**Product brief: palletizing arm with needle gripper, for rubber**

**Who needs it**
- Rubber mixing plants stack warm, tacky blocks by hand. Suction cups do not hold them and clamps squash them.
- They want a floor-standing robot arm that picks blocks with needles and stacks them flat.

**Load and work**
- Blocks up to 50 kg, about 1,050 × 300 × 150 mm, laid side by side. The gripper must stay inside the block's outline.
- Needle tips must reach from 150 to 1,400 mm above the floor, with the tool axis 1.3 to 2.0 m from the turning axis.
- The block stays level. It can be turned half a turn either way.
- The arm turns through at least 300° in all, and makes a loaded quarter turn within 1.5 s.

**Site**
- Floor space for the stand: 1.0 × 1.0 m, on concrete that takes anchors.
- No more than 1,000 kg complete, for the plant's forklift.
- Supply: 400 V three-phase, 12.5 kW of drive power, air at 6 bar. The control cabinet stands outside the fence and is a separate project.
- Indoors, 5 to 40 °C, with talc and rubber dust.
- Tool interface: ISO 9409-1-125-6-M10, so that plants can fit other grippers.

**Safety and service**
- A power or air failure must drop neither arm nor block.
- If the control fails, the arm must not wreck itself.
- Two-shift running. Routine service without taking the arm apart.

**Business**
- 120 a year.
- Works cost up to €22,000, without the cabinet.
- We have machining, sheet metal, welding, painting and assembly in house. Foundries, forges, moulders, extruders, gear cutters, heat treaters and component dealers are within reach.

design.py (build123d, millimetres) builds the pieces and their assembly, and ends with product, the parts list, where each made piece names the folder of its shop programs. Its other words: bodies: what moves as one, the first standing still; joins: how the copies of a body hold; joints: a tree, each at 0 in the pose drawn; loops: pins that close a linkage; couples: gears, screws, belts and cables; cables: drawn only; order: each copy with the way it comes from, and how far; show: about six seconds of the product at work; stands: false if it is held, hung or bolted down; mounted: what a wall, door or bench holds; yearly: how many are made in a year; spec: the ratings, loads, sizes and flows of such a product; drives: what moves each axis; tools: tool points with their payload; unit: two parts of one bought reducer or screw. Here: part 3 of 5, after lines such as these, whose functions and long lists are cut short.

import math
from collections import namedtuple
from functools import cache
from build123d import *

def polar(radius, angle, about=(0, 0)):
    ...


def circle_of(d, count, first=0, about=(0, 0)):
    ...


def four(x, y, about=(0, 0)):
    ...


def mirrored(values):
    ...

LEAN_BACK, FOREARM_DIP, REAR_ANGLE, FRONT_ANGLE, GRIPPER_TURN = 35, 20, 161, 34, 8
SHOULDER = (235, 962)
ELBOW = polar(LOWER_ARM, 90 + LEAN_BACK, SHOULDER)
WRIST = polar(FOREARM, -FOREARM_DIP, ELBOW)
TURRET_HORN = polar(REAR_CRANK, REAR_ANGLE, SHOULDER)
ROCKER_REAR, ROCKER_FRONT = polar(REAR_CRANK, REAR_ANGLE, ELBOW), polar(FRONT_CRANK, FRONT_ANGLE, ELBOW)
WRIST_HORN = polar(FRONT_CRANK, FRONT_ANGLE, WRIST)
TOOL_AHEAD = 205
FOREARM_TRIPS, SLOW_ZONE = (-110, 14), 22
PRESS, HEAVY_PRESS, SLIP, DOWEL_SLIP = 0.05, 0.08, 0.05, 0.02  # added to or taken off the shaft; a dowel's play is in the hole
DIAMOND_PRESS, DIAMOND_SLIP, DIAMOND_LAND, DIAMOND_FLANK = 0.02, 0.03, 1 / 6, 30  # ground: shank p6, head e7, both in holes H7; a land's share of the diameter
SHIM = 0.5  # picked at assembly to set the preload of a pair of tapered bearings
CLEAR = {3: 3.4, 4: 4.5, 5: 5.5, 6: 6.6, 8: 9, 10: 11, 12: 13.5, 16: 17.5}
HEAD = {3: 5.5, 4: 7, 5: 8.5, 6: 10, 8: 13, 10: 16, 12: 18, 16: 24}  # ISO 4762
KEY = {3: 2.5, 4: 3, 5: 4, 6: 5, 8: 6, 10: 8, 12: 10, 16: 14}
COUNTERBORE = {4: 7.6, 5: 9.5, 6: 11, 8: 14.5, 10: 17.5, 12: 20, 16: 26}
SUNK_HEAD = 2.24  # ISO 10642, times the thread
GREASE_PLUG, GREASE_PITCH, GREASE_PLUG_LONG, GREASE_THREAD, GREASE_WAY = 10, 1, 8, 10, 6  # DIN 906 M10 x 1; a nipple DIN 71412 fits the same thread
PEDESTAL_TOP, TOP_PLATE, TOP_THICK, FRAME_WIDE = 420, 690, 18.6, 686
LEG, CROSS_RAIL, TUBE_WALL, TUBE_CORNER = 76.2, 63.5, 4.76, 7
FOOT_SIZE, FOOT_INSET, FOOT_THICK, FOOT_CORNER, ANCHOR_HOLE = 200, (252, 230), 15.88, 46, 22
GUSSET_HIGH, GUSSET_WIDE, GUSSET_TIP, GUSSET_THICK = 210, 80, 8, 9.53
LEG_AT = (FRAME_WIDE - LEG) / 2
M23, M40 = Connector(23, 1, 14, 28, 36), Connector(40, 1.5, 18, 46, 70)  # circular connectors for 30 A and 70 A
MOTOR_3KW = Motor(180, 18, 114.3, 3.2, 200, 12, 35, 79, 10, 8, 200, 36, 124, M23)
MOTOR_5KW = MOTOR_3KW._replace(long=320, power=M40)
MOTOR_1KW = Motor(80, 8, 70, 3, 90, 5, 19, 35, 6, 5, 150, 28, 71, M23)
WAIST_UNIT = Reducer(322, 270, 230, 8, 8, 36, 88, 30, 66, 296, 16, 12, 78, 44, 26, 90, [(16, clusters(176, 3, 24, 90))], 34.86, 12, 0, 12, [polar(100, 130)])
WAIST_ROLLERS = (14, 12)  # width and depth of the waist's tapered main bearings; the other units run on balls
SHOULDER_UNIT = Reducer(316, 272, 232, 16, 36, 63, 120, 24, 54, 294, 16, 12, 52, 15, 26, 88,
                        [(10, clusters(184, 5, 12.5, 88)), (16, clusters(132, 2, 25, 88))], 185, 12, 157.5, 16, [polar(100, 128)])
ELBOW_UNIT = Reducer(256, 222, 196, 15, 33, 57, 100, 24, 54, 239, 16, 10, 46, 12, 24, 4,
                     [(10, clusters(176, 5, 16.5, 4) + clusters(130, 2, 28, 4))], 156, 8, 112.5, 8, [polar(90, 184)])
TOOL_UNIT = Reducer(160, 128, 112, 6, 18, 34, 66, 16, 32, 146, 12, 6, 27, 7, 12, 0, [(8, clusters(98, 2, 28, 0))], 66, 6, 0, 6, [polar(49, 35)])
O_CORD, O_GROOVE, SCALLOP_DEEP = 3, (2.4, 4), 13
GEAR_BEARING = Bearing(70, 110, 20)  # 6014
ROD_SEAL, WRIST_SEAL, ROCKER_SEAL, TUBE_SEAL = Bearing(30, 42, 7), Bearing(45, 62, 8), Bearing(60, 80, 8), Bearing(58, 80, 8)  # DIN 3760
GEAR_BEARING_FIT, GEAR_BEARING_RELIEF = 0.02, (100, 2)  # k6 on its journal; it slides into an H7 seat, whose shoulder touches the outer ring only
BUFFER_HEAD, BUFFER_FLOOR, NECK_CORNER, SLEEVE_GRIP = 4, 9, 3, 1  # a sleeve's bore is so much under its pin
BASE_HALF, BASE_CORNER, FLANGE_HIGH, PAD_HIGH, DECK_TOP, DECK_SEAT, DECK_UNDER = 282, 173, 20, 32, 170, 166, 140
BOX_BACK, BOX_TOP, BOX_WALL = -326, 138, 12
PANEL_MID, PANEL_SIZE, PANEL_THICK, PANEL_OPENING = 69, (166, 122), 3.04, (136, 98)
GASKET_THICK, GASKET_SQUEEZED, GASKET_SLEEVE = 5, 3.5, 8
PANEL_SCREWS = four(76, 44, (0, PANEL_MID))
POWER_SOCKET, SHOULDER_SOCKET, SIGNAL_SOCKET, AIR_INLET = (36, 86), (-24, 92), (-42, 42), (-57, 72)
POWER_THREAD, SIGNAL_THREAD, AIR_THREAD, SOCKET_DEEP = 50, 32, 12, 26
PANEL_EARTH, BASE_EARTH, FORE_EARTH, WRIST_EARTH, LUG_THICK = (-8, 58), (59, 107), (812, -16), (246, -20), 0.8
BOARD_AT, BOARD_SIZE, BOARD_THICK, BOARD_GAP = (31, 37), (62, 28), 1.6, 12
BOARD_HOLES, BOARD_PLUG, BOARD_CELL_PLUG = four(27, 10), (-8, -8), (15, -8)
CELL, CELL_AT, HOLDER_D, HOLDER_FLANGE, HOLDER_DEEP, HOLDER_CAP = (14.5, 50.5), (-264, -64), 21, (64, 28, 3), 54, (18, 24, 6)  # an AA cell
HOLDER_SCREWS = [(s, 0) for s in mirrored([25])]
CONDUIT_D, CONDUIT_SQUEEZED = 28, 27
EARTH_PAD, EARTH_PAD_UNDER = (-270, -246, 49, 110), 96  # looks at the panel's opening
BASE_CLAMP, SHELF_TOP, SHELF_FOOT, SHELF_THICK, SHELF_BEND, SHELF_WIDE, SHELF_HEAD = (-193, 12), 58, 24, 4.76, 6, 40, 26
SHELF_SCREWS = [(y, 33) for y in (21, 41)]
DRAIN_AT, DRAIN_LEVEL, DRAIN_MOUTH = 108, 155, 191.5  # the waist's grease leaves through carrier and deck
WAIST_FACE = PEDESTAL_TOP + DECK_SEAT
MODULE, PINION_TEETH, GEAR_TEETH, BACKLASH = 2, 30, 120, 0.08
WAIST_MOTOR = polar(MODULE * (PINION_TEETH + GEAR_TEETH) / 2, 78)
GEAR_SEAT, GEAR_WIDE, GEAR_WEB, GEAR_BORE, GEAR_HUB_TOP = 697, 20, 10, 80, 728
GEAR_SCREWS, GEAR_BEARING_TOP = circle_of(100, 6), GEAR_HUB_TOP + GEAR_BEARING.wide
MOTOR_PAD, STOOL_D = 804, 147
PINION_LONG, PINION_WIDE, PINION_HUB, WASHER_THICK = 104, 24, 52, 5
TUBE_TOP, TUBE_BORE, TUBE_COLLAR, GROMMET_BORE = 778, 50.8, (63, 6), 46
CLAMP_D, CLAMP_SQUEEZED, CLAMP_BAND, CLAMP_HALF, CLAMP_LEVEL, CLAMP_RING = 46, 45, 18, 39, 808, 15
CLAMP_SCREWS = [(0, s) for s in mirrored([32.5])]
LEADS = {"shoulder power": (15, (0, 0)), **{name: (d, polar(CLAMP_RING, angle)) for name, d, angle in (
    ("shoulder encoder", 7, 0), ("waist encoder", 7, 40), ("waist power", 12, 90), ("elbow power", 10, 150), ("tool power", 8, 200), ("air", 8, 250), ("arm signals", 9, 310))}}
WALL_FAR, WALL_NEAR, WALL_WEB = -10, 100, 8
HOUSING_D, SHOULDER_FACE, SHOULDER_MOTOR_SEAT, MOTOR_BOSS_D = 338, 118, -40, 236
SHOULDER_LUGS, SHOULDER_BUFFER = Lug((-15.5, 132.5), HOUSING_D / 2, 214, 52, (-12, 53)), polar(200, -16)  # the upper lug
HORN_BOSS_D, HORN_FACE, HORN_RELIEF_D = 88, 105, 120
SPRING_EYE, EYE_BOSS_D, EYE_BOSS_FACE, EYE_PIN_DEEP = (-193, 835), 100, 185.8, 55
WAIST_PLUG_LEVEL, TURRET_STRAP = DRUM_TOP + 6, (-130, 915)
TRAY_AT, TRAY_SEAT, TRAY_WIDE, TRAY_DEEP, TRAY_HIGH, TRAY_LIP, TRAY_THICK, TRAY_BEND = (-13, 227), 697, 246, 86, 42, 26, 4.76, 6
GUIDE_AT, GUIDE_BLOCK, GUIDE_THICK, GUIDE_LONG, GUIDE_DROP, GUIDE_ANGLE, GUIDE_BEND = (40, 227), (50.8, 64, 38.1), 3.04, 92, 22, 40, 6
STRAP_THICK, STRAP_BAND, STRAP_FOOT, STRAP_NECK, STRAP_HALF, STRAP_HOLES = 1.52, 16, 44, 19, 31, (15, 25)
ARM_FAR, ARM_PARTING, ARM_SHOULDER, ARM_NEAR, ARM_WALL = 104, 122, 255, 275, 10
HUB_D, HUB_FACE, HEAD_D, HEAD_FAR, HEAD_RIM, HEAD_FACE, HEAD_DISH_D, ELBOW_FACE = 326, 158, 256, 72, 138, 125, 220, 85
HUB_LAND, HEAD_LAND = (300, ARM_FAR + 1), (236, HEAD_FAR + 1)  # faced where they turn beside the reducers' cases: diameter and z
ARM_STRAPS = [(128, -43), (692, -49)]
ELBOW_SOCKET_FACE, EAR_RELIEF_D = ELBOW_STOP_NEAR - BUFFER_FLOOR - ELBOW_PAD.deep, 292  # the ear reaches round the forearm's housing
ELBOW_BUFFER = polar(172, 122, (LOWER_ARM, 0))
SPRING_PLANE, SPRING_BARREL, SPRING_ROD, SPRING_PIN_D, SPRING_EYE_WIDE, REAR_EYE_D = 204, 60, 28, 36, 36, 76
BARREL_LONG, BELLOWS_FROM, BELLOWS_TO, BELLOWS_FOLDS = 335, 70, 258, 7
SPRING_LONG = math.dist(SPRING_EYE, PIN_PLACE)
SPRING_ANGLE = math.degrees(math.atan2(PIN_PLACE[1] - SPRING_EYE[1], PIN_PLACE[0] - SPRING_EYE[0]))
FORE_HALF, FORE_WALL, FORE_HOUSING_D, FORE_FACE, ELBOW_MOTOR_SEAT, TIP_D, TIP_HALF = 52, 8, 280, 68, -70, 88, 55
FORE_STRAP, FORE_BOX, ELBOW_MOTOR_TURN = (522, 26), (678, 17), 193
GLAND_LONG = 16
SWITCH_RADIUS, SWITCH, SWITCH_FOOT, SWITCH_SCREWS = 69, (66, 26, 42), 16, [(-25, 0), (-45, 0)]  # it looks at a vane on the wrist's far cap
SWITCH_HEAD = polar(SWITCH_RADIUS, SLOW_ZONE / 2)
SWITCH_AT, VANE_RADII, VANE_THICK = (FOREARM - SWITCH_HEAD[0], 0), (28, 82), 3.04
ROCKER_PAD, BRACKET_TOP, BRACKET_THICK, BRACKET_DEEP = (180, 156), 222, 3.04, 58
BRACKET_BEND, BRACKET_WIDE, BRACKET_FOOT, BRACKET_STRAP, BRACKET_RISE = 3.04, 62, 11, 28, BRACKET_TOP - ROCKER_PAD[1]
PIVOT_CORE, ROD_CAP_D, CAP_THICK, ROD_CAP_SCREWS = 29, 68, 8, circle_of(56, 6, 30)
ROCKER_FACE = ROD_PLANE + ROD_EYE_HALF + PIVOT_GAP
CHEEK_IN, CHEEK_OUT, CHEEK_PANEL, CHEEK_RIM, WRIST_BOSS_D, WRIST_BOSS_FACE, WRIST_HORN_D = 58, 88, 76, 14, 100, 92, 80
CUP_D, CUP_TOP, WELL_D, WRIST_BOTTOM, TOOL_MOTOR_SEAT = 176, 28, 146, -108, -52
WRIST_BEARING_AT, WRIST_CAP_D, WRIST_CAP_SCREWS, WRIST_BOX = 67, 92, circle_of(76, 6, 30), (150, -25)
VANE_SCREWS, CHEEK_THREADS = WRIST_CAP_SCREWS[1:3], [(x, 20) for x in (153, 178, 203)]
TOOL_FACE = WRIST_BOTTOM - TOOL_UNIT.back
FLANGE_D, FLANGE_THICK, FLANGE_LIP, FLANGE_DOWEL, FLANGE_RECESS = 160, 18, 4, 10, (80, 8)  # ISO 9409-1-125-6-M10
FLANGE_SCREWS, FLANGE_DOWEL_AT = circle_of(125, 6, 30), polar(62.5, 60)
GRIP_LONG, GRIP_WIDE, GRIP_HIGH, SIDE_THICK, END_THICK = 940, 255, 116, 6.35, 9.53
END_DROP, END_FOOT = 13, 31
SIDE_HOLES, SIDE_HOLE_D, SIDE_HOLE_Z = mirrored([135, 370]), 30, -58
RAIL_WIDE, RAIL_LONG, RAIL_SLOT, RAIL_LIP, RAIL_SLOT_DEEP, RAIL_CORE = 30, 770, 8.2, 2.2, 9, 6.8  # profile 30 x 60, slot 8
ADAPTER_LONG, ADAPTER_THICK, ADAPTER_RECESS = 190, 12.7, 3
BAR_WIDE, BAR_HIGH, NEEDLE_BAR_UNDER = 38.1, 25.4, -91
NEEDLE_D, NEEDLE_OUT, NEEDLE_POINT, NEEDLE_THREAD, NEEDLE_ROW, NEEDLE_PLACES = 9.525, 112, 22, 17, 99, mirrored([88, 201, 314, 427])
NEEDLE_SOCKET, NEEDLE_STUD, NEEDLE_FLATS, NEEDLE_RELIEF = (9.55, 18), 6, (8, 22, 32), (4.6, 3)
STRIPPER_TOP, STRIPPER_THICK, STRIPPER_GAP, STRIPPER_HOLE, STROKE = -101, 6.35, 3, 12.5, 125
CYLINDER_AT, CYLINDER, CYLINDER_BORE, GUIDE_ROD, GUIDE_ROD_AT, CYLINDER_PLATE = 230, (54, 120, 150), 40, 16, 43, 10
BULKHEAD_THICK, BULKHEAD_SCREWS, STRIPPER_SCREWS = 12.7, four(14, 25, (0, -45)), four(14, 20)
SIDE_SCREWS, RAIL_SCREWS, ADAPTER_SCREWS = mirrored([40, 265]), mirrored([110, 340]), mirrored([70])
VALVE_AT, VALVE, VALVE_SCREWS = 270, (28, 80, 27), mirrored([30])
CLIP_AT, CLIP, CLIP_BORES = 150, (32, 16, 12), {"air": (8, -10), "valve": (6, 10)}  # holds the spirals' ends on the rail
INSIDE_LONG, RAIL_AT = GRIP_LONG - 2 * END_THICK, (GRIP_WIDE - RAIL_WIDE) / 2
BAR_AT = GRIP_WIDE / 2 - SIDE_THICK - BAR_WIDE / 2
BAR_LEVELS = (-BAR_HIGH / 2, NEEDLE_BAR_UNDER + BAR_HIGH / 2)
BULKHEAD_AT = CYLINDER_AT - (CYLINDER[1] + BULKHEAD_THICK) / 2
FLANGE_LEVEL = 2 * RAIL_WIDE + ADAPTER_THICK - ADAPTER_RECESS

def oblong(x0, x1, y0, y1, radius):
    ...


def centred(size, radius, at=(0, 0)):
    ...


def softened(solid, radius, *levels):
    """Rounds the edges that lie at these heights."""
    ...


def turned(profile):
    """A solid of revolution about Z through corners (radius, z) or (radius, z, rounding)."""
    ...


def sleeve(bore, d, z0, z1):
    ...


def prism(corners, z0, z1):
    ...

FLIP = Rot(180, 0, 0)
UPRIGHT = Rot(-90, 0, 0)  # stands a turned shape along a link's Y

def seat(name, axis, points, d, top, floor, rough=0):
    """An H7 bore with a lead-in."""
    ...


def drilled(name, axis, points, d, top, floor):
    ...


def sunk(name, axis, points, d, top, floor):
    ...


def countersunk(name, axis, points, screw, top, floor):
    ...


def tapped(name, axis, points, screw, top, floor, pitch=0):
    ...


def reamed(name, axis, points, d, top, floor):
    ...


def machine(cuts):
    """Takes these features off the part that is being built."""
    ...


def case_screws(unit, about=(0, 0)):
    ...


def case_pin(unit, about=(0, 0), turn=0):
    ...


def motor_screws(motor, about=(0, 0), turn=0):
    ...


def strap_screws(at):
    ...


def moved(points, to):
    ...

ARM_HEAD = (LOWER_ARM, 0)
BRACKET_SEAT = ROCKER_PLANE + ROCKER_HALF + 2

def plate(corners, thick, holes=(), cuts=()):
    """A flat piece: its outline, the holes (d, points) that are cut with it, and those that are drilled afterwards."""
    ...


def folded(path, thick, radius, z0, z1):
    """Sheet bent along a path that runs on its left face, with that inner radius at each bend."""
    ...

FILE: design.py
def omega(d, high, half, band):
    """A strap round something of that diameter, which runs along x and is squeezed to that height."""
    r, t = d / 2, STRAP_THICK
    inner = [(half, 0, 0), (r, 0, 2 * t), (r, high, r), (-r, high, r), (-r, 0, 2 * t), (-half, 0, 0)]
    outer = [(half, t, 0), (r + t, t, t), (r + t, high + t, r + t), (-r - t, high + t, r + t), (-r - t, t, t), (-half, t, 0)]
    return Plane.YZ.location * prism(outer + inner[::-1], -band / 2, band / 2)


def make_lead_strap():
    with BuildPart() as part:
        add(omega(CLAMP_D, CLAMP_SQUEEZED, CLAMP_HALF, CLAMP_BAND))
        with Locations(*CLAMP_SCREWS):
            Hole(CLEAR[5] / 2, 2 * STRAP_THICK)
    return part.part


def make_conduit_strap():
    with BuildPart() as part:
        add(omega(CONDUIT_D, CONDUIT_SQUEEZED, STRAP_HALF, STRAP_BAND))
        with BuildSketch():
            with Locations(*[(0, s * (STRAP_HALF + STRAP_NECK) / 2) for s in (-1, 1)]):
                Rectangle(STRAP_FOOT, STRAP_HALF - STRAP_NECK)
            with Locations(*strap_screws((0, 0))):
                Circle(CLEAR[5] / 2, mode=Mode.SUBTRACT)
        extrude(amount=STRAP_THICK)
    return part.part

def sector(first, last, inner, outer):
    """A ring's sector between two angles."""
    quarter = (last - first) / 4
    arc = lambda radius, angles: [(*polar(radius / math.cos(math.radians(quarter)), a), radius - 5) for a in angles]
    middle = (first + quarter, last - quarter)
    return [(*polar(inner, first), 2), (*polar(outer, first), 2), *arc(outer, middle), (*polar(outer, last), 2), (*polar(inner, last), 2), *arc(inner, middle[::-1])]


VANE_OUTLINE = sector(180 + FOREARM_TRIPS[0] + SLOW_ZONE / 2, 180 + FOREARM_TRIPS[1] - SLOW_ZONE / 2, *VANE_RADII)
VANE_HOLES = [(CLEAR[5], VANE_SCREWS)]


def make_switch_vane():
    return plate(VANE_OUTLINE, VANE_THICK, VANE_HOLES)  # each head of the switch is closed while it sees this


def on_panel(points):
    return [(y, z - PANEL_MID) for y, z in points]


BOARD_POSTS = moved(BOARD_HOLES, BOARD_AT)
PANEL_OUTLINE = centred(PANEL_SIZE, 5)
PANEL_HOLES = [(CLEAR[5], on_panel([*PANEL_SCREWS, *SHELF_SCREWS, PANEL_EARTH])), (CLEAR[3], on_panel(BOARD_POSTS)),
               *((d + 0.5, on_panel([at])) for d, at in ((POWER_THREAD, POWER_SOCKET), (M40.thread, SHOULDER_SOCKET), (SIGNAL_THREAD, SIGNAL_SOCKET), (AIR_THREAD, AIR_INLET)))]


def make_connector_panel():
    return plate(PANEL_OUTLINE, PANEL_THICK, PANEL_HOLES)


PANEL_INSIDE = BOX_BACK - GASKET_SQUEEZED
SHELF_CLAMP = BASE_CLAMP[0] - PANEL_INSIDE
SHELF_LONG, SHELF_SIDE = SHELF_CLAMP + SHELF_HEAD / 2, BASE_CLAMP[1] + CLAMP_HALF
SHELF_CUTS = [tapped("panel screws", "X", SHELF_SCREWS, 5, 0, SHELF_THICK + 1),
              tapped("clamp screws", "Z", moved(CLAMP_SCREWS, (SHELF_CLAMP, BASE_CLAMP[1])), 5, SHELF_TOP, SHELF_TOP - SHELF_THICK - 1)]


def shelf_outline(start):
    """A strip from x = start that widens to one side under the clamp."""
    inner, edge, neck = SHELF_SIDE - SHELF_WIDE, SHELF_SIDE - 2 * CLAMP_HALF, SHELF_LONG - SHELF_HEAD
    return [(start, inner, 0), (neck - SHELF_HEAD, inner, 10), (neck, edge, 4), (SHELF_LONG, edge, 4), (SHELF_LONG, SHELF_SIDE, 4), (start, SHELF_SIDE, 0)]


def make_clamp_bracket():
    """Its foot lies on the panel's inside at x = 0, behind the battery board."""
    with BuildPart() as part:
        with Locations(Plane.XZ):
            add(folded([(0, SHELF_FOOT), (0, SHELF_TOP), (SHELF_LONG, SHELF_TOP)], SHELF_THICK, SHELF_BEND, -SHELF_SIDE, 2 * CLAMP_HALF - SHELF_SIDE))
        add(prism(shelf_outline(0), SHELF_FOOT, SHELF_TOP), mode=Mode.INTERSECT)
        machine(SHELF_CUTS)
    return part.part


GASKET_HOLES = [(GASKET_SLEEVE, on_panel(PANEL_SCREWS))]
GASKET_WINDOW, BOARD_OUTLINE = centred(PANEL_OPENING, 10), centred(BOARD_SIZE, 2)


def make_panel_gasket():
    with BuildPart() as part:
        add(plate(PANEL_OUTLINE, GASKET_THICK, GASKET_HOLES))
        add(prism(GASKET_WINDOW, 0, GASKET_THICK), mode=Mode.SUBTRACT)
    return part.part


def make_battery_board():
    return plate(BOARD_OUTLINE, BOARD_THICK, [(3.2, BOARD_HOLES)])


# ================================================================ Gripper

def rail_section():
    """The outline and the hollows of a slotted profile 30 x 60."""
    half, neck, floor = RAIL_WIDE / 2, RAIL_SLOT / 2, RAIL_WIDE / 2 - RAIL_SLOT_DEEP
    slot = [(half, -neck), (half - RAIL_LIP, -neck), (half - RAIL_LIP, -8.2), (half - 5, -8.2), (floor, -neck), (floor, neck), (half - 5, 8.2),
            (half - RAIL_LIP, 8.2), (half - RAIL_LIP, neck), (half, neck)]
    corner = [(half, half - 1), (half - 1, half)]
    turn = lambda points, k, y: [(round(u, 2), round(v + y, 2)) for p in points for u, v, _ in [Vector(p).rotate(Axis.Z, 90 * k)]]
    rim = [p for k, y in ((0, half), (2, -half)) for p in turn(slot + corner, k, y) + turn(slot + corner, k + 1, y) + turn(slot, k + 2, y)]
    waist = [(0, -9), (5, -9), (10, -4), (12.8, -4), (12.8, 4), (10, 4), (5, 9), (-5, 9), (-10, 4), (-12.8, 4), (-12.8, -4), (-10, -4), (-5, -9)][1:]
    return rim, [waist, *([(round(x, 2), round(y, 2)) for x, y in circle_of(RAIL_CORE, 16, 0, (0, s * half))] for s in (-1, 1))]


def make_rail():
    rim, hollows = rail_section()
    with BuildPart() as part:
        with BuildSketch():
            Polygon(*rim, align=None)
            for hollow in hollows:
                Polygon(*hollow, align=None, mode=Mode.SUBTRACT)
        extrude(amount=RAIL_LONG / 2, both=True)
    return part.part


BAR_SIDE_HOLES = [(y, z) for y in SIDE_SCREWS + mirrored([BULKHEAD_AT]) for z in BAR_LEVELS]
SIDE_CUTS = [countersunk("bar screws", "Z", BAR_SIDE_HOLES, 6, SIDE_THICK, -1)]
END_SCREWS = [(x, z) for x in mirrored([BAR_AT]) for z in BAR_LEVELS]
END_CUTS = [countersunk("bar screws", "Z", END_SCREWS, 6, END_THICK, -1)]
NEEDLES = [(x, y) for x in mirrored([NEEDLE_ROW]) for y in NEEDLE_PLACES]
CYLINDER_FEET = [(x, y + v) for y in mirrored([CYLINDER_AT]) for x, v in STRIPPER_SCREWS]
STRIPPER_CUTS = [countersunk("cylinder screws", "Z", CYLINDER_FEET, 6, 0, STRIPPER_THICK + 1)]
SIDE_OUTLINE, SIGHT_HOLES = oblong(-INSIDE_LONG / 2, INSIDE_LONG / 2, -GRIP_HIGH, 0, 0), [(SIDE_HOLE_D, [(y, SIDE_HOLE_Z) for y in SIDE_HOLES])]
END_HALF = [(GRIP_WIDE / 2 - 2 * END_DROP - END_FOOT, -GRIP_HIGH, 5), (GRIP_WIDE / 2 - END_DROP - END_FOOT, -GRIP_HIGH - END_DROP, 2),
            (GRIP_WIDE / 2 - END_DROP, -GRIP_HIGH - END_DROP, 2), (GRIP_WIDE / 2, -GRIP_HIGH, 2), (GRIP_WIDE / 2, 0, 1)]
END_OUTLINE = END_HALF + [(-x, y, r) for x, y, r in END_HALF[::-1]]
STRIPPER_OUTLINE = centred((GRIP_WIDE - 2 * SIDE_THICK - 2 * STRIPPER_GAP, INSIDE_LONG - 2 * STRIPPER_GAP), 6)


def make_side_wall():
    return plate(SIDE_OUTLINE, SIDE_THICK, SIGHT_HOLES, SIDE_CUTS)


def make_end_wall():
    return plate(END_OUTLINE, END_THICK, cuts=END_CUTS)


def make_stripper_plate():
    return plate(STRIPPER_OUTLINE, STRIPPER_THICK, [(STRIPPER_HOLE, NEEDLES)], STRIPPER_CUTS)


BAR_CUTS = [tapped("wall screws", "X", [(y, 0) for y in SIDE_SCREWS], 6, BAR_WIDE / 2, BAR_WIDE / 2 - 16),
            drilled("bulkhead screws", "X", [(y, 0) for y in mirrored([BULKHEAD_AT])], CLEAR[6], BAR_WIDE / 2, -BAR_WIDE / 2 - 1),
            *(tapped("end screw", "Y", [(0, 0)], 6, s * INSIDE_LONG / 2, s * (INSIDE_LONG / 2 - 17)) for s in (-1, 1))]
BAR_RAIL_HOLES, RAIL_SCREW_GRIP = [(RAIL_AT - BAR_AT, y) for y in RAIL_SCREWS], 22
TOP_BAR_CUTS = BAR_CUTS + [drilled("rail screws", "Z", BAR_RAIL_HOLES, CLEAR[6], -BAR_HIGH / 2, BAR_HIGH / 2 + 1),
                           sunk("heads", "Z", BAR_RAIL_HOLES, COUNTERBORE[6], -BAR_HIGH / 2, BAR_HIGH / 2 - RAIL_SCREW_GRIP)]
NEEDLE_HOLES = [(NEEDLE_ROW - BAR_AT, y) for y in NEEDLE_PLACES]
NEEDLE_BAR_CUTS = BAR_CUTS + [seat("needle sockets", "Z", NEEDLE_HOLES, NEEDLE_SOCKET[0], -BAR_HIGH / 2, NEEDLE_SOCKET[1] - BAR_HIGH / 2),
                              drilled("studs", "Z", NEEDLE_HOLES, CLEAR[NEEDLE_STUD], NEEDLE_SOCKET[1] - BAR_HIGH / 2, BAR_HIGH / 2 + 1)]


def bar(cuts):
    with BuildPart() as part:
        Box(BAR_WIDE, INSIDE_LONG, BAR_HIGH)
        machine(cuts)
    return part.part


def make_top_bar():
    return bar(TOP_BAR_CUTS)


def make_needle_bar():
    return bar(NEEDLE_BAR_CUTS)


BULKHEAD_HALF = BAR_AT - BAR_WIDE / 2
BULKHEAD_OUTLINE, ADAPTER_OUTLINE = oblong(-BULKHEAD_HALF, BULKHEAD_HALF, NEEDLE_BAR_UNDER, 0, 0), centred((GRIP_WIDE, ADAPTER_LONG), 8)
BULKHEAD_CUTS = [tapped("bar screws", "X", [(z, BULKHEAD_THICK / 2) for z in BAR_LEVELS], 6, s * BULKHEAD_HALF, s * (BULKHEAD_HALF - 18)) for s in (-1, 1)] + [
    drilled("cylinder screws", "Z", BULKHEAD_SCREWS, CLEAR[6], BULKHEAD_THICK, -1)]
ADAPTER_RAIL_HOLES = [(x, y) for x in mirrored([RAIL_AT]) for y in ADAPTER_SCREWS]
ADAPTER_CUTS = [seat("flange pilot", "Z", [(0, 0)], FLANGE_D + 0.15, ADAPTER_THICK, ADAPTER_THICK - ADAPTER_RECESS),
                drilled("flange screws", "Z", FLANGE_SCREWS, CLEAR[10], ADAPTER_THICK - ADAPTER_RECESS, -1),
                drilled("zero pin", "Z", [case_pin(TOOL_UNIT)], CLEAR[TOOL_UNIT.pin], ADAPTER_THICK - ADAPTER_RECESS, -1),
                drilled("rail screws", "Z", ADAPTER_RAIL_HOLES, CLEAR[6], ADAPTER_THICK, -1),
                reamed("dowel", "Z", [FLANGE_DOWEL_AT], FLANGE_DOWEL + DOWEL_SLIP, ADAPTER_THICK - ADAPTER_RECESS, -1)]


def make_bulkhead():
    return plate(BULKHEAD_OUTLINE, BULKHEAD_THICK, cuts=BULKHEAD_CUTS)


def make_adapter_plate():
    return plate(ADAPTER_OUTLINE, ADAPTER_THICK, cuts=ADAPTER_CUTS)


# ================================================================ Bought parts

def rod_between(d, start, end):
    return Solid.make_cylinder(d / 2, (Vector(end) - Vector(start)).length, Plane(start, z_dir=Vector(end) - Vector(start)))


def hexagon(flats, z0, z1):
    return prism([(x, y, 0) for x, y in circle_of(flats / math.cos(math.pi / 6), 6)], z0, z1)


def composed(solids, less=(), then=()):
    """Some solids, less others, and then some more."""
    with BuildPart() as part:
        for group, mode in ((solids, Mode.ADD), (less, Mode.SUBTRACT), (then, Mode.ADD)):
            for solid in group:
                add(solid, mode=mode)
    return part.part


def bores(d, points, z0, z1):
    return [rod_between(d, (*p, z0), (*p, z1)) for p in points]


@cache
def make_cap_screw(d, long):
    r, tip = HEAD[d] / 2, min(0.12 * d, 0.6)
    return composed([turned([(0, -long), (d / 2 - tip, -long), (d / 2, tip - long), (d / 2, 0), (r, 0), (r, 0.9 * d), (r - 0.1 * d, d), (0, d)])], [hexagon(KEY[d], 0.45 * d, d)])


@cache
def make_sunk_screw(d, long):
    r = SUNK_HEAD * d / 2
    return composed([turned([(0, -long), (d / 2 - 0.6, -long), (d / 2, 0.6 - long), (d / 2, d / 2 - r), (r, 0), (0, 0)])], [hexagon(KEY[d] - 1, -0.44 * d, 0)])


@cache
def make_set_screw(d, long):
    return composed([turned([(0, -long), (d / 2 - 0.6, -long), (d / 2, 0.6 - long), (d / 2, 0), (0, 0)])], [hexagon(d / 2, -0.4 * long, 0)])


def make_dowel(d, long):
    return turned([(0, 0), (0.4 * d, 0), (d / 2, 0.1 * d), (d / 2, long - 0.1 * d), (0.4 * d, long), (0, long)])


@cache
def make_diamond_pin(d):
    """A round shank under z = 0, and over it a head that is relieved to two lands, toward +Y and -Y."""
    shank, head, slope = (d + DIAMOND_PRESS) / 2, (d - DIAMOND_SLIP) / 2, math.tan(math.radians(DIAMOND_FLANK))
    waist = DIAMOND_LAND * d / 2 + slope * math.sqrt(head ** 2 - (DIAMOND_LAND * d / 2) ** 2)
    with BuildPart() as part:
        add(turned([(0, 0), (head, 0), (head, 0.9 * d), (0.4 * d, d), (0, d)]))
        with BuildSketch():
            Polygon((waist, 0), (0, waist / slope), (-waist, 0), (0, -waist / slope), align=None)
        extrude(amount=d, mode=Mode.INTERSECT)
        add(turned([(0, -d), (0.4 * d, -d), (shank, -0.9 * d), (shank, 0), (0, 0)]))
    return part.part


def make_o_ring(bore):
    return Solid.make_torus((bore + O_CORD) / 2, O_CORD / 2)


def race(bearing):
    """The outer raceway of a tapered bearing: its radius at the cup's back and at its face, and the cup's width."""
    section = (bearing.d - bearing.bore) / 2
    return bearing.bore / 2 + 0.62 * section, bearing.bore / 2 + 0.85 * section, 0.77 * bearing.wide


def make_cup(bearing):
    small, large, wide = race(bearing)
    return turned([(small + 0.05, 0), (bearing.d / 2, 0, 0.6), (bearing.d / 2, wide), (large + 0.05, wide)])


def make_cone(bearing):
    """The inner ring with its rollers."""
    small, large, wide = race(bearing)
    r, first = bearing.bore / 2, small + (large - small) * 1.5 / wide
    return turned([(r, 0, 0.6), (r + 3.5, 0), (r + 3.5, 1.5), (first, 1.5), (large, wide), (r + 5.5, wide + 1), (r + 5.5, bearing.wide), (r, bearing.wide, 0.6)])


def make_lip_seal(seal):
    r, outer, wide = seal.bore / 2, seal.d / 2, seal.wide
    return turned([(r + 1, 0), (outer, 0), (outer, wide), (outer - 1.5, wide), (outer - 1.5, 1.5), (r + 2.5, 1.5), (r + 2, wide - 1), (r + 0.8, wide - 1), (r - 0.2, wide - 2.5)])


GEAR_RACE = GEAR_BEARING.bore / 2 + 6.5


def ball_track(radius):
    middle = GEAR_BEARING.wide / 2
    return [(radius, middle - 4), (radius - 2, middle - 2), (radius - 2, middle + 2), (radius, middle + 4)]


def make_gear_bearing_inner():
    r, wide = GEAR_BEARING.bore / 2, GEAR_BEARING.wide
    return turned([(r, 0, 1), (GEAR_RACE, 0), *ball_track(GEAR_RACE), (GEAR_RACE, wide), (r, wide, 1)])


def make_gear_bearing_outer():
    """The outer ring with its balls and shields."""
    r, wide = GEAR_RACE + 0.05, GEAR_BEARING.wide
    return turned([(r, 1), (r + 7, 1), (r + 7, 0), (GEAR_BEARING.d / 2, 0, 1), (GEAR_BEARING.d / 2, wide, 1), (r + 7, wide), (r + 7, wide - 1), (r, wide - 1), *ball_track(r)[::-1]])


def make_buffer(pad):
    bore = pad.spigot - SLEEVE_GRIP
    return turned([(bore / 2, 0), (pad.d / 2, 0, 1), (pad.d / 2, pad.long, 1), (bore / 2, pad.long)])


def make_shim(bore, d):
    return sleeve(bore, d - 0.1, 0, SHIM)


def make_lock_nut(d):
    """ISO 7040"""
    flats, nut, high = {5: (8, 4.7, 6.2), 6: (10, 5.2, 7)}[d]
    return composed([hexagon(flats, 0, nut), sleeve(0, flats - 0.5, nut, high)], [sleeve(0, d, 0, high)])


# ---- Servo motors: the flange's face at z = 0, the shaft toward +z, the sockets toward +y

def motor_stack(m):
    """Where the inside of a motor lies: bearing width, then the ends of stator, brake and rear bearing."""
    wide, back = m.frame / 14, m.cover - m.long
    return wide, -m.flange - 2, back + 3.2 * wide + 4, back + 1.2 * wide, back


def motor_sockets(m):
    """The power socket and the encoder socket: each one's size and root."""
    return (m.power, (0, m.frame / 2 - 1, m.cover - m.long + m.power.thread / 2 + 8.5)), (M23, (0, 0.3 * m.frame, 14 - m.long))


def make_motor_frame(m):
    wide, front, _, brake_back, back = motor_stack(m)
    seat_r, room = m.shaft / 2 + 2.5 + 0.9 * wide, m.frame / 2 - 5
    body = [(x, y, 0.04 * m.frame) for x, y in circle_of((m.frame - 2) / math.cos(math.pi / 8), 8, 22.5)]
    inside = [(0, 3 - m.long), (0.27 * m.frame, 3 - m.long), (0.27 * m.frame, back - 1), (seat_r - 2, back - 1), (seat_r - 2, back + 1), (seat_r, back + 1), (seat_r, brake_back),
              (room, brake_back), (room, front + 2), (seat_r, front + 2), (seat_r, front + 2 + wide), (m.shaft / 2 + 3, front + 2 + wide), (m.shaft / 2 + 3, 10), (0, 10)]
    return composed([prism(centred((m.frame, m.frame), 0.08 * m.frame), -m.flange, 0), prism(body, back, -m.flange), sleeve(0, m.pilot - 0.02, 0, m.pilot_high),
                     turned([(0, -m.long), (0.3 * m.frame, -m.long, 3), (0.3 * m.frame, back), (0, back)]),
                     *(rod_between(c.thread, (x, y - 3, z), (x, y + c.high, z)) for c, (x, y, z) in motor_sockets(m))],
                    [turned(inside), sleeve(m.o_ring - 1, m.o_ring + 2 * O_CORD + 1, -O_GROOVE[0], 1), *bores(CLEAR[m.screw], motor_screws(m), -m.flange, 0)])


def make_motor_stator(m):
    wide, front, stator_back, *_ = motor_stack(m)
    outer, gap, head = m.frame / 2 - 5, 0.28 * m.frame, 1.2 * wide
    return turned([(gap, front - head), (gap, stator_back + head), (gap + 3, stator_back + head), (gap + 3, stator_back, 2), (outer - 5, stator_back, 2), (outer - 5, stator_back + head),
                   (outer, stator_back + head), (outer, front - head), (outer - 5, front - head), (outer - 5, front, 2), (gap + 3, front, 2), (gap + 3, front - head)][::-1])


def shaft_shoulder(m):
    return m.pilot_high + 1.8


def make_motor_rotor(m):
    """Shaft with its key, magnet drum and brake disc."""
    wide, front, stator_back, brake_back, _ = motor_stack(m)
    r, drum, head, disc = m.shaft / 2, 0.28 * m.frame - 0.8, 1.2 * wide, brake_back + 1.4 * wide
    shaft = [(0, 8 - m.long), (4, 8 - m.long), (4, m.cover - m.long), (r + 2.5, m.cover - m.long), (r + 2.5, disc), (0.3 * m.frame, disc), (0.3 * m.frame, disc + 3), (r + 4, disc + 3),
             (r + 4, stator_back + head), (drum, stator_back + head), (drum, front - head), (r + 4, front - head), (r + 4, front + 1.9), (r + 2.5, front + 1.9),
             (r + 2.5, shaft_shoulder(m)), (r, shaft_shoulder(m)), (r, m.shaft_long - 1), (r - 1, m.shaft_long), (0, m.shaft_long)]
    return composed([turned(shaft), prism(oblong(0, r + 0.3 * m.key, 0.01 - m.key / 2, m.key / 2 - 0.01, 0), 0.2 * m.shaft_long, m.shaft_long - 4)],
                    bores(m.centre_screw, [(0, 0)], m.shaft_long - 3 * m.centre_screw, m.shaft_long))


def make_motor_bearing(m):
    wide = motor_stack(m)[0]
    return sleeve(m.shaft + 5.05, m.shaft + 5 + 1.8 * wide, 0, wide)


def make_motor_brake(m):
    """Coil, springs and armature."""
    wide, _, _, brake_back, _ = motor_stack(m)
    return sleeve(m.shaft + 12, 0.7 * m.frame, brake_back, brake_back + 1.4 * wide - 0.2)


def make_motor_encoder(m):
    return sleeve(8.1, 0.54 * m.frame, 6 - m.long, m.cover - m.long - 4)


def make_motor_plug(c):
    r, outer, deep = c.thread / 2, c.plug / 2, c.high - 2
    return turned([(r, 0), (outer, 0, 1), (outer, deep + 4, 1), (outer - 2, deep + 5), (outer - 2, c.long - 8), (outer - 6, c.long), (0, c.long), (0, deep), (r, deep)])


# ---- Cycloidal reducers: the output face at z = 0, the motor's side toward -z

def reducer_stack(u):
    """Bearing width, the radii of its two rings, the levels of front and rear bearing, those of the two discs, and a disc's thickness."""
    wide, deep = WAIST_ROLLERS if u is WAIST_UNIT else [round(0.11 * u.long)] * 2
    outer = u.spigot / 2 - 0.06 * u.spigot / 2 - 2
    front, rear = -u.plate - 0.1, 3.1 - u.long
    thick = (front - rear - 2 * wide - 3) / 2
    return wide, outer - deep, outer, (front - wide, rear), (front - wide - 1 - thick, rear + wide + 1), thick


def planet_level(u):
    """The spur gears lie in the output plate; in the hollow unit, behind the rear plate."""
    return (-u.long - 14, -u.long - 2) if u is WAIST_UNIT else (3 - u.plate, 3 - u.plate + 0.55 * u.plate)


def cranks(u):
    return circle_of(2 * u.crank_at, 3, u.first + 60)


def pillars(u):
    """The carrier's three pillars: their diameter and their places."""
    inner = reducer_stack(u)[1]
    return 0.5 * (inner - u.bore / 2), circle_of(inner + u.bore / 2, 3, u.first)


def make_reducer_case(u):
    wide, _, outer, (front, rear), _, _ = reducer_stack(u)
    r, mouth, groove = u.spigot / 2 - SLIP / 2, u.carrier / 2 + 3, -u.back - 7
    step = -u.plate - (mouth > outer)
    section = [(outer, -u.long), (r - 1, -u.long), (r, 1 - u.long), (r, groove - O_GROOVE[1]), (r - O_GROOVE[0], groove - O_GROOVE[1]), (r - O_GROOVE[0], groove), (r, groove),
               (r, -u.back), (u.d / 2, -u.back), (u.d / 2, -u.front, 1), *([(r, -u.front), (r, -u.nose)] if u.front > u.nose else []), (mouth, -u.nose), (mouth, step),
               (outer, step), (outer, front), (outer - 3, front), (outer - 3, rear + wide), (outer, rear + wide)]
    scallops = [Rot(0, 0, 180 / u.count + 360 * k / u.count) * prism([(u.circle / 2 - 23, 0, 10), (u.d / 2 + 4, -21, 0), (u.d / 2 + 4, 21, 0)], -u.front - SCALLOP_DEEP, 0)
                for k in range(u.count) if u is WAIST_UNIT]
    return composed([turned(section)], [*bores(CLEAR[u.screw], case_screws(u), -u.back, -u.front), *bores(u.pin + DOWEL_SLIP, [case_pin(u)], -u.back, -u.front), *scallops])


def output_depth(u, screw):
    return min(2 * screw, u.plate - (1 if u is SHOULDER_UNIT else 3))


def make_reducer_carrier(u):
    """Output plate, pillars and rear plate."""
    wide, inner, _, (front, rear), _, _ = reducer_stack(u)
    low, high = planet_level(u)
    pockets = bores(GREASE_WAY, [(0, -DRAIN_AT)], front, 0) if u is WAIST_UNIT else bores(2 * (u.crank_at - u.sun) + 2, cranks(u), low - 0.1, 0)
    return composed([turned([(u.bore / 2, front), (inner, front), (inner, -u.plate), (u.carrier / 2 - SLIP / 2, -u.plate), (u.carrier / 2 - SLIP / 2, -1), (u.carrier / 2 - 1, 0), (u.bore / 2, 0)]),
                     turned([(u.bore / 2, -u.long), (inner + 2, -u.long), (inner + 2, rear - 0.1), (inner, rear - 0.1), (inner, rear + wide), (u.bore / 2, rear + wide)]),
                     *bores(*pillars(u), rear + wide, front)],
                    [*bores(u.crank, cranks(u), -u.long, -u.plate + 4), *pockets, *bores(u.dowel + DOWEL_SLIP, u.dowels, -u.dowel - 1, 0),
                     *(b for screw, points in u.output for b in bores(screw, points, -output_depth(u, screw), 0))])


def make_reducer_bearing(u):
    wide, inner, outer, *_ = reducer_stack(u)
    return sleeve(2 * inner + 0.1, 2 * outer, 0, wide)


def make_reducer_seal(u):
    return sleeve(u.carrier - 1, u.carrier + 6, -u.nose - 7, -u.nose - 1)


def make_reducer_disc(u):
    _, _, outer, _, _, thick = reducer_stack(u)
    d, places = pillars(u)
    return composed([sleeve(u.bore + 3, 2 * outer - 7, 0, thick)], [*bores(u.crank, cranks(u), 0, thick), *bores(d + 4, places, 0, thick)])


def make_reducer_crank(u):
    """A crankshaft with its spur gear."""
    low, high = planet_level(u)
    return composed([sleeve(0, u.crank, min(-u.long, high), -u.plate + 3), sleeve(0, 2 * (u.crank_at - u.sun) - 0.6, low, high)])


def gear_on_shaft(u, m, motor_at):
    """The levels of an input gear that sits on a motor whose flange lies at motor_at: its foot, the shaft's end, the seat of its screw."""
    return motor_at + shaft_shoulder(m), motor_at + m.shaft_long, planet_level(u)[1] - (9 if m.centre_screw > 5 else 6)


def make_input_gear(u, m, motor_at):
    foot, shaft_end, screw_seat = gear_on_shaft(u, m, motor_at)
    r, outer, top, hole = m.shaft / 2 + 0.01, u.bore / 2 - 2, planet_level(u)[1], CLEAR[m.centre_screw] / 2
    head = COUNTERBORE[m.centre_screw] / 2
    return composed([turned([(r, foot), (outer, foot), (outer, shaft_end + 7), (u.sun, shaft_end + 12), (u.sun, top), (head, top), (head, screw_seat), (hole, screw_seat), (hole, shaft_end + 1), (r, shaft_end + 1)])],
                    [prism(oblong(0, r + 0.33 * m.key, -m.key / 2, m.key / 2, 0), foot, shaft_end)])


def make_sun_sleeve():
    """The hollow unit's input gear, with the flange for the centre gear and the journal for its bearing; z is the height."""
    u, seat_at = WAIST_UNIT, GEAR_SEAT - 8
    bore, journal, top = TUBE_SEAL.bore / 2 + 2, (GEAR_BEARING.bore + GEAR_BEARING_FIT) / 2, GEAR_BEARING_TOP
    return composed([turned([(bore, WAIST_FACE + u.long - 20), (u.bore / 2 - 0.03, WAIST_FACE + u.long - 20), (u.bore / 2 - 0.03, WAIST_FACE + u.long + 0.2), (u.sun, WAIST_FACE + u.long + 0.2),
                             (u.sun, seat_at), (58, seat_at), (58, GEAR_SEAT), (GEAR_BORE / 2 - 0.01, GEAR_SEAT), (GEAR_BORE / 2 - 0.01, GEAR_HUB_TOP),
                             (journal, GEAR_HUB_TOP), (journal, top - 2), (journal - 1, top - 1), (bore, top - 1)])], bores(6, GEAR_SCREWS, seat_at, GEAR_SEAT))


# ---- Balancer: along x from the rear eye

def along_x(profile):
    return Rot(0, 90, 0) * turned(profile)


def spring_eye(d, x):
    half = SPRING_EYE_WIDE / 2
    return Pos(x, 0) * turned([(SPRING_PIN_D / 2, -half), (d / 2, -half, 4), (d / 2, half, 4), (SPRING_PIN_D / 2, half)])


def make_spring_rod():
    piston = SPRING_LONG - BARREL_LONG + 60
    return composed([spring_eye(REAR_EYE_D, 0), prism([(20, -31, 0), (48, -22, 20), (66, -22, 0), (66, 22, 0), (48, 22, 20), (20, 31, 0)], -15, 15),
                     along_x([(0, 52), (20, 52), (25, 64), (25, 96), (SPRING_ROD / 2, 96), (SPRING_ROD / 2, piston), (24.95, piston), (24.95, piston + 25), (0, piston + 25)])])


def make_spring_barrel():
    mouth, end = SPRING_LONG - BARREL_LONG, SPRING_LONG - 46
    return composed([spring_eye(SPRING_BARREL, SPRING_LONG), along_x([(0, end), (16, end), (14, end + 22), (0, end + 22)]),
                     along_x([(SPRING_ROD / 2 + 0.05, mouth), (SPRING_BARREL / 2, mouth, 2), (SPRING_BARREL / 2, end, 8), (0, end), (0, end - 14), (25, end - 14), (25, mouth + 30), (SPRING_ROD / 2 + 0.05, mouth + 30)])])


def make_bellows():
    """Clamped to the rod's eye; its front cuff slides on the barrel"""
    root, first, last = SPRING_BARREL / 2 + 0.5, BELLOWS_FROM + 30, BELLOWS_TO - 18
    step = (last - first) / BELLOWS_FOLDS
    folds = [(root + rise, first + step * (k + at)) for k in range(BELLOWS_FOLDS) for rise, at in ((0, 0), (0, 0.3), (4.5, 0.65))]
    inner = [(25, BELLOWS_FROM), (25, first - 10), *folds, (root, last), (root, BELLOWS_TO)]
    return along_x([(r + 1.5, x) for r, x in inner] + inner[::-1])


def make_hose_band(bore):
    return composed([sleeve(bore, bore + 1.6, 0, 9), prism(oblong(bore / 2 + 0.3, bore / 2 + 8, -9, 9, 2), 0, 9)])


# ---- Fittings

def entry(box, name):
    """Where a gland stands on a box's wall, z outward."""
    _, wall, along, high = box.entries[name]
    return Rot(0, 0, wall) * Pos(box.size[wall % 180 // 90] / 2, along, high) * Rot(0, 90, 0)


def make_junction_box(box):
    """With its lid, conduit fittings and glands."""
    long, wide, high = box.size
    glands, ways = [], []
    for name, (d, *_) in box.entries.items():
        flats = 15 if d < 8 else 20
        gland = [sleeve(0, d + 8, -1, GLAND_LONG)] if d == CONDUIT_D else [hexagon(flats, -1, 4), turned([(0, 4), (flats / 2, 4), (flats / 2, GLAND_LONG, 2), (0, GLAND_LONG)])]
        glands += [entry(box, name) * solid for solid in gland]
        ways.append(entry(box, name) * sleeve(0, d, -4, GLAND_LONG))
    return composed([softened(prism(centred((long, wide), 6), 0, high), 2, high), prism(centred([2 * v + 12 for v in box.ears], 5), 0, 3), *glands],
                    [prism(centred((long - 5, wide - 5), 4), 2.5, high - 2.5), *ways, *bores(CLEAR[5], four(*box.ears), 0, 3)])


def make_lead_insert():
    return composed([sleeve(0, CLAMP_D, -CLAMP_BAND / 2, CLAMP_BAND / 2)], [b for d, at in LEADS.values() for b in bores(d, [at], -CLAMP_BAND / 2, CLAMP_BAND / 2)])


def make_cell_holder():
    """Its flange lies on the box's roof at z = 0; the cell hangs below."""
    *flange, thick = HOLDER_FLANGE
    return composed([prism(centred(flange, 12), 0, thick), sleeve(0, HOLDER_D, -HOLDER_DEEP, 0)],
                    [sleeve(0, CELL[0] + 0.5, -CELL[1], thick), sleeve(0, HOLDER_CAP[0], -5, thick), *bores(CLEAR[4], HOLDER_SCREWS, 0, thick)])


def make_cell_cap():
    """With its contact and a coin slot."""
    screw, d, high = HOLDER_CAP
    seat_at = HOLDER_FLANGE[2]
    return composed([turned([(0, 0), (CELL[0] / 2 + 0.25, 0), (CELL[0] / 2 + 0.25, -4), (screw / 2, -4), (screw / 2, seat_at), (d / 2, seat_at), (d / 2, seat_at + high, 1.5), (0, seat_at + high)])],
                    [prism(centred((d - 8, 2.5), 1), seat_at + high - 3, seat_at + high)])


def make_cell():
    return turned([(0, 0), (CELL[0] / 2, 0), (CELL[0] / 2, CELL[1] - 1), (2.5, CELL[1] - 1), (2.5, CELL[1]), (0, CELL[1])])


def make_safety_switch():
    """Its two sensing heads look along z."""
    long, wide, high = SWITCH
    heads = [(0, y) for y in mirrored([SWITCH_HEAD[1]])]
    return composed([prism(centred((wide, wide + 2 * SWITCH_HEAD[1]), 10), 0, high - 4), *bores(wide - 4, heads, high - 4, high),
                     prism(oblong(wide / 2 - long, 0, -wide / 2, wide / 2, 3), 0, SWITCH_FOOT)], bores(CLEAR[5], SWITCH_SCREWS, 0, SWITCH_FOOT))


def make_hose_clip():
    wide, long, high = CLIP
    return composed([prism(centred((wide, long), 1), 0, high)], [*bores(CLEAR[6], [(0, 0)], 0, high), *(rod_between(d, (x, -long, high / 2), (x, long, high / 2)) for d, x in CLIP_BORES.values())])


def make_tube_grommet():
    r, outer = GROMMET_BORE / 2, TUBE_BORE / 2 + 0.3
    return turned([(r, -14), (outer, -14), (outer, 0), (TUBE_COLLAR[0] / 2, 0), (TUBE_COLLAR[0] / 2, 5, 1), (r, 5, 4)])


def make_panel_socket(thread, passage=0):
    """Its collar lies on the panel's outside at z = 0, its thread goes through toward -z."""
    return turned([(passage / 2, -SOCKET_DEEP), (thread / 2 - 2, -SOCKET_DEEP), (thread / 2 - 2, -12), (thread / 2, -12), (thread / 2, 0), (thread / 2 + 3, 0), (thread / 2 + 3, 3), (thread / 2, 3), (thread / 2, 11),
                   (thread / 2 - 2, 11), (thread / 2 - 2, 2), (passage / 2, 2)])


def make_socket_nut(thread):
    return composed([hexagon(thread + 5, 0, 4)], [sleeve(0, thread, 0, 4)])


def make_gasket_sleeve():
    return sleeve(5.3, GASKET_SLEEVE, 0, GASKET_SQUEEZED)


def make_earth_lug():
    """A ring terminal; its lead leaves along x."""
    return composed([sleeve(5.3, 10, 0, LUG_THICK), prism(oblong(4, 12, -2, 2, 0), 0, LUG_THICK), rod_between(5, (10, 0, 2.6), (18, 0, 2.6))])


def make_board_spacer():
    return composed([hexagon(5.5, 0, BOARD_GAP)], [sleeve(0, 3, 0, BOARD_GAP)])


def make_slot_nut():
    """Lies under the lips of a rail's slot; z = 0 is the face that bears on them."""
    return composed([Plane.XZ.location * prism([(-3.8, -6, 0), (3.8, -6, 0), (7, -2.8, 0), (7, 0, 0), (3.9, 0, 0), (3.9, 1.5, 0), (-3.9, 1.5, 0), (-3.9, 0, 0), (-7, 0, 0), (-7, -2.8, 0)], -10, 10)],
                    [sleeve(0, 6, -6, 1.5)])


CYLINDER_FOOT = STRIPPER_TOP + CYLINDER_PLATE + 3
CYLINDER_PORTS, AIR_WAY = [(CYLINDER[0] / 2, 0, CYLINDER_FOOT + CYLINDER[2] - z) for z in (14, 42)], 4

def make_cylinder_body():
    """With its two reed switches and two push-in ports; it is screwed on by its side toward -y."""
    wide, long, high = CYLINDER
    top = CYLINDER_FOOT + high
    return composed([prism(centred((wide, long), 2), CYLINDER_FOOT, top), *(rod_between(12, p, Vector(p) + (12, 0, 0)) for p in CYLINDER_PORTS),
                     *(prism(oblong(-wide / 2 - 3, 1 - wide / 2, -3, 3, 0), z, z + 22) for z in (CYLINDER_FOOT + 6, top - 28))],
                    [sleeve(0, CYLINDER_BORE, CYLINDER_FOOT + 4, top - 4), sleeve(0, GUIDE_ROD + 0.1, CYLINDER_FOOT, top - 4),
                     *bores(GUIDE_ROD + 0.06, [(0, s * GUIDE_ROD_AT) for s in (-1, 1)], CYLINDER_FOOT, top),
                     *(rod_between(6, (x, -long / 2, z), (x, 14 - long / 2, z)) for x, z in BULKHEAD_SCREWS),
                     *(rod_between(AIR_WAY, (wide / 2 - 4, 0, z), (wide / 2 + 12, 0, z)) for *_, z in CYLINDER_PORTS),
                     *(rod_between(AIR_WAY, (wide / 2 - 4, 0, z), (wide / 2 - 4, 0, end)) for (*_, z), end in zip(CYLINDER_PORTS, (top - 4, CYLINDER_FOOT + 4))),
                     *(rod_between(AIR_WAY - 1, (0, 0, z), (wide / 2 - 4, 0, z)) for z in (top - 6, CYLINDER_FOOT + 6))])


def make_cylinder_slide():
    top = CYLINDER_FOOT + CYLINDER[2]
    return composed([prism(centred((CYLINDER[0] - 4, CYLINDER[1] - 4), 3), STRIPPER_TOP, STRIPPER_TOP + CYLINDER_PLATE), sleeve(0, GUIDE_ROD, STRIPPER_TOP + 1, top - 20),
                     sleeve(0, CYLINDER_BORE - 0.1, top - 21, top - 8), sleeve(0, GUIDE_ROD, top - 8, top - 4),
                     *(Pos(0, s * GUIDE_ROD_AT) * turned([(0, STRIPPER_TOP + 1), (GUIDE_ROD / 2, STRIPPER_TOP + 1), (GUIDE_ROD / 2, top + 48, 2), (0, top + 48)]) for s in (-1, 1))],
                    bores(6, STRIPPER_SCREWS, STRIPPER_TOP, STRIPPER_TOP + CYLINDER_PLATE))


def make_valve_body():
    return composed([prism(centred(VALVE[:2], 2), 0, VALVE[2])], bores(CLEAR[6], [(0, y) for y in VALVE_SCREWS], 0, VALVE[2]))


def make_valve_coil():
    """Both pilot coils, side by side in one head."""
    return prism(centred((VALVE[0] - 4, 44), 3, (0, VALVE[1] / 2 + 22)), 2, VALVE[2] + 6)


# ================================================================ Where everything stands

SIDE = Plane.XZ.location
ON_BASE = Pos(0, 0, PEDESTAL_TOP)
ON_ARM = SIDE * Pos(*SHOULDER) * Rot(0, 0, 90 + LEAN_BACK)
ON_FOREARM = SIDE * Pos(*ELBOW) * Rot(0, 0, -FOREARM_DIP)
ON_ROCKER, ON_WRIST = SIDE * Pos(*ELBOW), SIDE * Pos(*WRIST)
TOOL_AXIS = Pos(WRIST[0] + TOOL_AHEAD, 0, WRIST[1])
ON_FLANGE = TOOL_AXIS * Pos(0, 0, TOOL_FACE) * Rot(0, 0, GRIPPER_TURN)
ON_GRIPPER = ON_FLANGE * Pos(0, 0, -FLANGE_THICK - FLANGE_LEVEL)
ON_SPRING = SIDE * Pos(*SPRING_EYE, SPRING_PLANE) * Rot(0, 0, SPRING_ANGLE)
PANEL_BACK = PANEL_INSIDE - PANEL_THICK
ON_PANEL = ON_BASE * Pos(PANEL_BACK, 0, PANEL_MID) * Plane.YZ.location
ON_BOARD = ON_PANEL * Pos(*on_panel([BOARD_AT])[0], PANEL_THICK + BOARD_GAP)
ON_BRACKET = ON_ROCKER * Pos(*ROCKER_PAD, BRACKET_SEAT)
ON_TRAY = Pos(TRAY_AT[0], -TRAY_AT[1], TRAY_SEAT)
ON_GUIDE = Pos(GUIDE_AT[0], -GUIDE_AT[1], TRAY_SEAT + TRAY_THICK + GUIDE_BLOCK[2])
ON_VALVE = ON_GRIPPER * Pos(-RAIL_AT, VALVE_AT, 2 * RAIL_WIDE)
ON_GEAR = Rot(0, 0, 180 / GEAR_TEETH)
ON_PINION = Pos(*WAIST_MOTOR, MOTOR_PAD - shaft_shoulder(MOTOR_3KW) - PINION_LONG) * Rot(0, 0, -90)
QUARTERS, HALVES = [Rot(0, 0, 90 * k) for k in range(4)], [Location(), Rot(0, 0, 180)]
GRIP_HALVES = [ON_GRIPPER * half for half in HALVES]
# The rod pivots: turret horn, rear and front of the rocker, wrist horn
PIVOTS = [SIDE * Pos(*TURRET_HORN, HORN_FACE) * FLIP, SIDE * Pos(*ROCKER_REAR, ROCKER_FACE), SIDE * Pos(*ROCKER_FRONT, ROCKER_FACE), SIDE * Pos(*WRIST_HORN, HORN_FACE) * FLIP]
WRIST_SIDES, WRIST_CAP_SEAT = [ON_WRIST, ON_WRIST * FLIP], WRIST_BOSS_FACE + CAP_THICK - 5.2
STRAPS = [ON_GUIDE * Pos(0, 0, GUIDE_THICK), *(ON_ARM * Pos(*at, ARM_NEAR) for at in ARM_STRAPS),
          ON_BRACKET * Pos(0, BRACKET_RISE, -BRACKET_STRAP) * UPRIGHT * Rot(0, 0, 90), ON_FOREARM * Pos(*FORE_STRAP, -FORE_HALF) * FLIP,
          SIDE * Pos(*TURRET_STRAP, WALL_FAR) * FLIP]
CLAMPS = [ON_BASE * Pos(*BASE_CLAMP, SHELF_TOP), SIDE * Pos(0, CLAMP_LEVEL, -CLAMP_SQUEEZED / 2) * Rot(0, 0, 90)]
INSERTS = [ON_BASE * Pos(*BASE_CLAMP, SHELF_TOP + CLAMP_SQUEEZED / 2) * Rot(0, 90, 0), Pos(0, 0, CLAMP_LEVEL)]
EARTHS = [ON_PANEL * Pos(*on_panel([PANEL_EARTH])[0], PANEL_THICK) * Rot(0, 0, -90), ON_BASE * Plane((EARTH_PAD[0], *BASE_EARTH), (0, 0, -1), (-1, 0, 0)).location,
          ON_FOREARM * Pos(*FORE_EARTH, -FORE_HALF) * Rot(0, 180, 0), ON_WRIST * Pos(*WRIST_EARTH, -CHEEK_OUT) * Rot(0, 180, 0)]
ON_FORE_BOX, ON_WRIST_BOX = ON_FOREARM * Pos(*FORE_BOX, -FORE_HALF) * Rot(0, 180, 0), ON_WRIST * Pos(*WRIST_BOX, -CHEEK_OUT) * Rot(0, 180, 0)
ON_HOLDER, ON_SWITCH = ON_BASE * Pos(*CELL_AT, BOX_TOP), ON_FOREARM * Pos(*SWITCH_AT, -FORE_HALF) * FLIP
ON_VANE, ON_CLIP = ON_WRIST * Pos(0, 0, -WRIST_BOSS_FACE - CAP_THICK - VANE_THICK), ON_GRIPPER * Pos(-RAIL_AT, CLIP_AT, 2 * RAIL_WIDE)
ON_SHOULDER_BUFFER, ON_ELBOW_BUFFER = ON_ARM * Pos(*SHOULDER_BUFFER, HUB_LAND[1]) * FLIP, ON_ARM * Pos(*ELBOW_BUFFER, ELBOW_SOCKET_FACE) * FLIP

# A driven axis: its reducer, where case and carrier stand, its motor with name and place, and the lengths of case, output and centre screws
Drive = namedtuple("Drive", "unit case carrier motor size stands case_screw output_seats output_screw centre_screw")
DRIVES = {
    "Waist": Drive(WAIST_UNIT, Pos(0, 0, WAIST_FACE) * FLIP, Pos(0, 0, WAIST_FACE) * FLIP, MOTOR_3KW, "Middle",
                   Pos(*WAIST_MOTOR, MOTOR_PAD) * Rot(0, 0, -90) * FLIP, 35, [DECK_SEAT - DECK_UNDER], 50, 50),
    "Shoulder": Drive(SHOULDER_UNIT, SIDE * Pos(*SHOULDER, SHOULDER_FACE), ON_ARM * Pos(0, 0, SHOULDER_FACE), MOTOR_5KW, "Large",
                      SIDE * Pos(*SHOULDER, SHOULDER_MOTOR_SEAT) * Rot(0, 0, 180), 45, [HUB_FACE - SHOULDER_FACE - d - 1 for d, _ in SHOULDER_UNIT.output], 45, 80),
    "Elbow": Drive(ELBOW_UNIT, ON_FOREARM * Pos(0, 0, ELBOW_FACE), ON_ARM * Pos(*ARM_HEAD, ELBOW_FACE), MOTOR_3KW, "Middle",
                   ON_FOREARM * Pos(0, 0, ELBOW_MOTOR_SEAT) * Rot(0, 0, ELBOW_MOTOR_TURN), 40, [HEAD_FACE - ELBOW_FACE - 11], 45, 80),
    "Tool": Drive(TOOL_UNIT, TOOL_AXIS * Pos(0, 0, TOOL_FACE) * FLIP, ON_FLANGE * FLIP, MOTOR_1KW, "Small",
                  TOOL_AXIS * Pos(0, 0, TOOL_MOTOR_SEAT) * Rot(0, 0, 180) * FLIP, 30, [FLANGE_THICK - 9], 20, 55)}
MOTOR_BEHIND = {"Shoulder": SHOULDER_MOTOR_SEAT - SHOULDER_FACE, "Elbow": ELBOW_MOTOR_SEAT - ELBOW_FACE, "Tool": TOOL_FACE - TOOL_MOTOR_SEAT}
# Each motor's power plug and encoder plug: size and place
MOTOR_PLUGS = {axis: [(c, d.stands * Pos(x, y + 2, z) * UPRIGHT) for c, (x, y, z) in motor_sockets(d.motor)] for axis, d in DRIVES.items()}
PLUG_NAMES = {M23: "Motor plug", M40: "Large motor plug"}


def spread(frames, points, z=0, turn=Location()):
    return [frame * Pos(*p, z) * turn for frame in (frames if isinstance(frames, list) else [frames]) for p in points]


def radial(frame, points, z=0, turn=Location()):
    """A piece at each of these points, its X looking away from the frame's axis."""
    return [frame * Pos(x, y, z) * Rot(0, 0, math.degrees(math.atan2(y, x))) * turn for x, y in points]


def levels(frames, *zs):
    """A piece at these heights on the axis of each frame; a height in a list stands upside down."""
    return [frame * (Pos(0, 0, z[0]) * FLIP if isinstance(z, list) else Pos(0, 0, z)) for frame in frames for z in zs]


def corner_places(sx, sy):
    """A foot and its two gussets, at the corner with these signs."""
    flat = Plane((sx * FOOT_INSET[0], sy * FOOT_INSET[1], FOOT_THICK * (sx != sy)), (sx, 0, 0), (0, 0, sx * sy)).location
    outer, inner = FRAME_WIDE / 2, LEG_AT - LEG / 2 + TUBE_CORNER + GUSSET_THICK / 2
    stand = lambda x, y, way: Plane((x, y, FOOT_THICK), way, Vector(way).cross(Vector(0, 0, 1))).location * Pos(0, 0, -GUSSET_THICK / 2)
    return flat, stand(sx * outer, sy * inner, (sx, 0, 0)), stand(sx * (outer - TUBE_CORNER - GUSSET_THICK / 2), sy * outer, (0, sy, 0))


CORNERS = four(1, 1)
LYING = Plane((0, 0, 0), (1, 0, 0), (0, -1, 0)).location  # a tube along y, its +y up
SIDE_WALLS = [half * Pos(GRIP_WIDE / 2 - SIDE_THICK, 0, 0) * Plane.YZ.location for half in GRIP_HALVES]
END_WALLS = [half * Pos(0, -INSIDE_LONG / 2, 0) * SIDE for half in GRIP_HALVES]
BULKHEADS = [half * Pos(0, BULKHEAD_AT + BULKHEAD_THICK / 2, 0) * SIDE for half in GRIP_HALVES]
UNDER_RAIL, OVER_RAIL = [(RAIL_AT, y) for y in RAIL_SCREWS], [(RAIL_AT, y) for y in ADAPTER_SCREWS]
PLACES = {
    "Foot": [corner_places(*signs)[0] for signs in CORNERS],
    "Gusset": [at for signs in CORNERS for at in corner_places(*signs)[1:]],
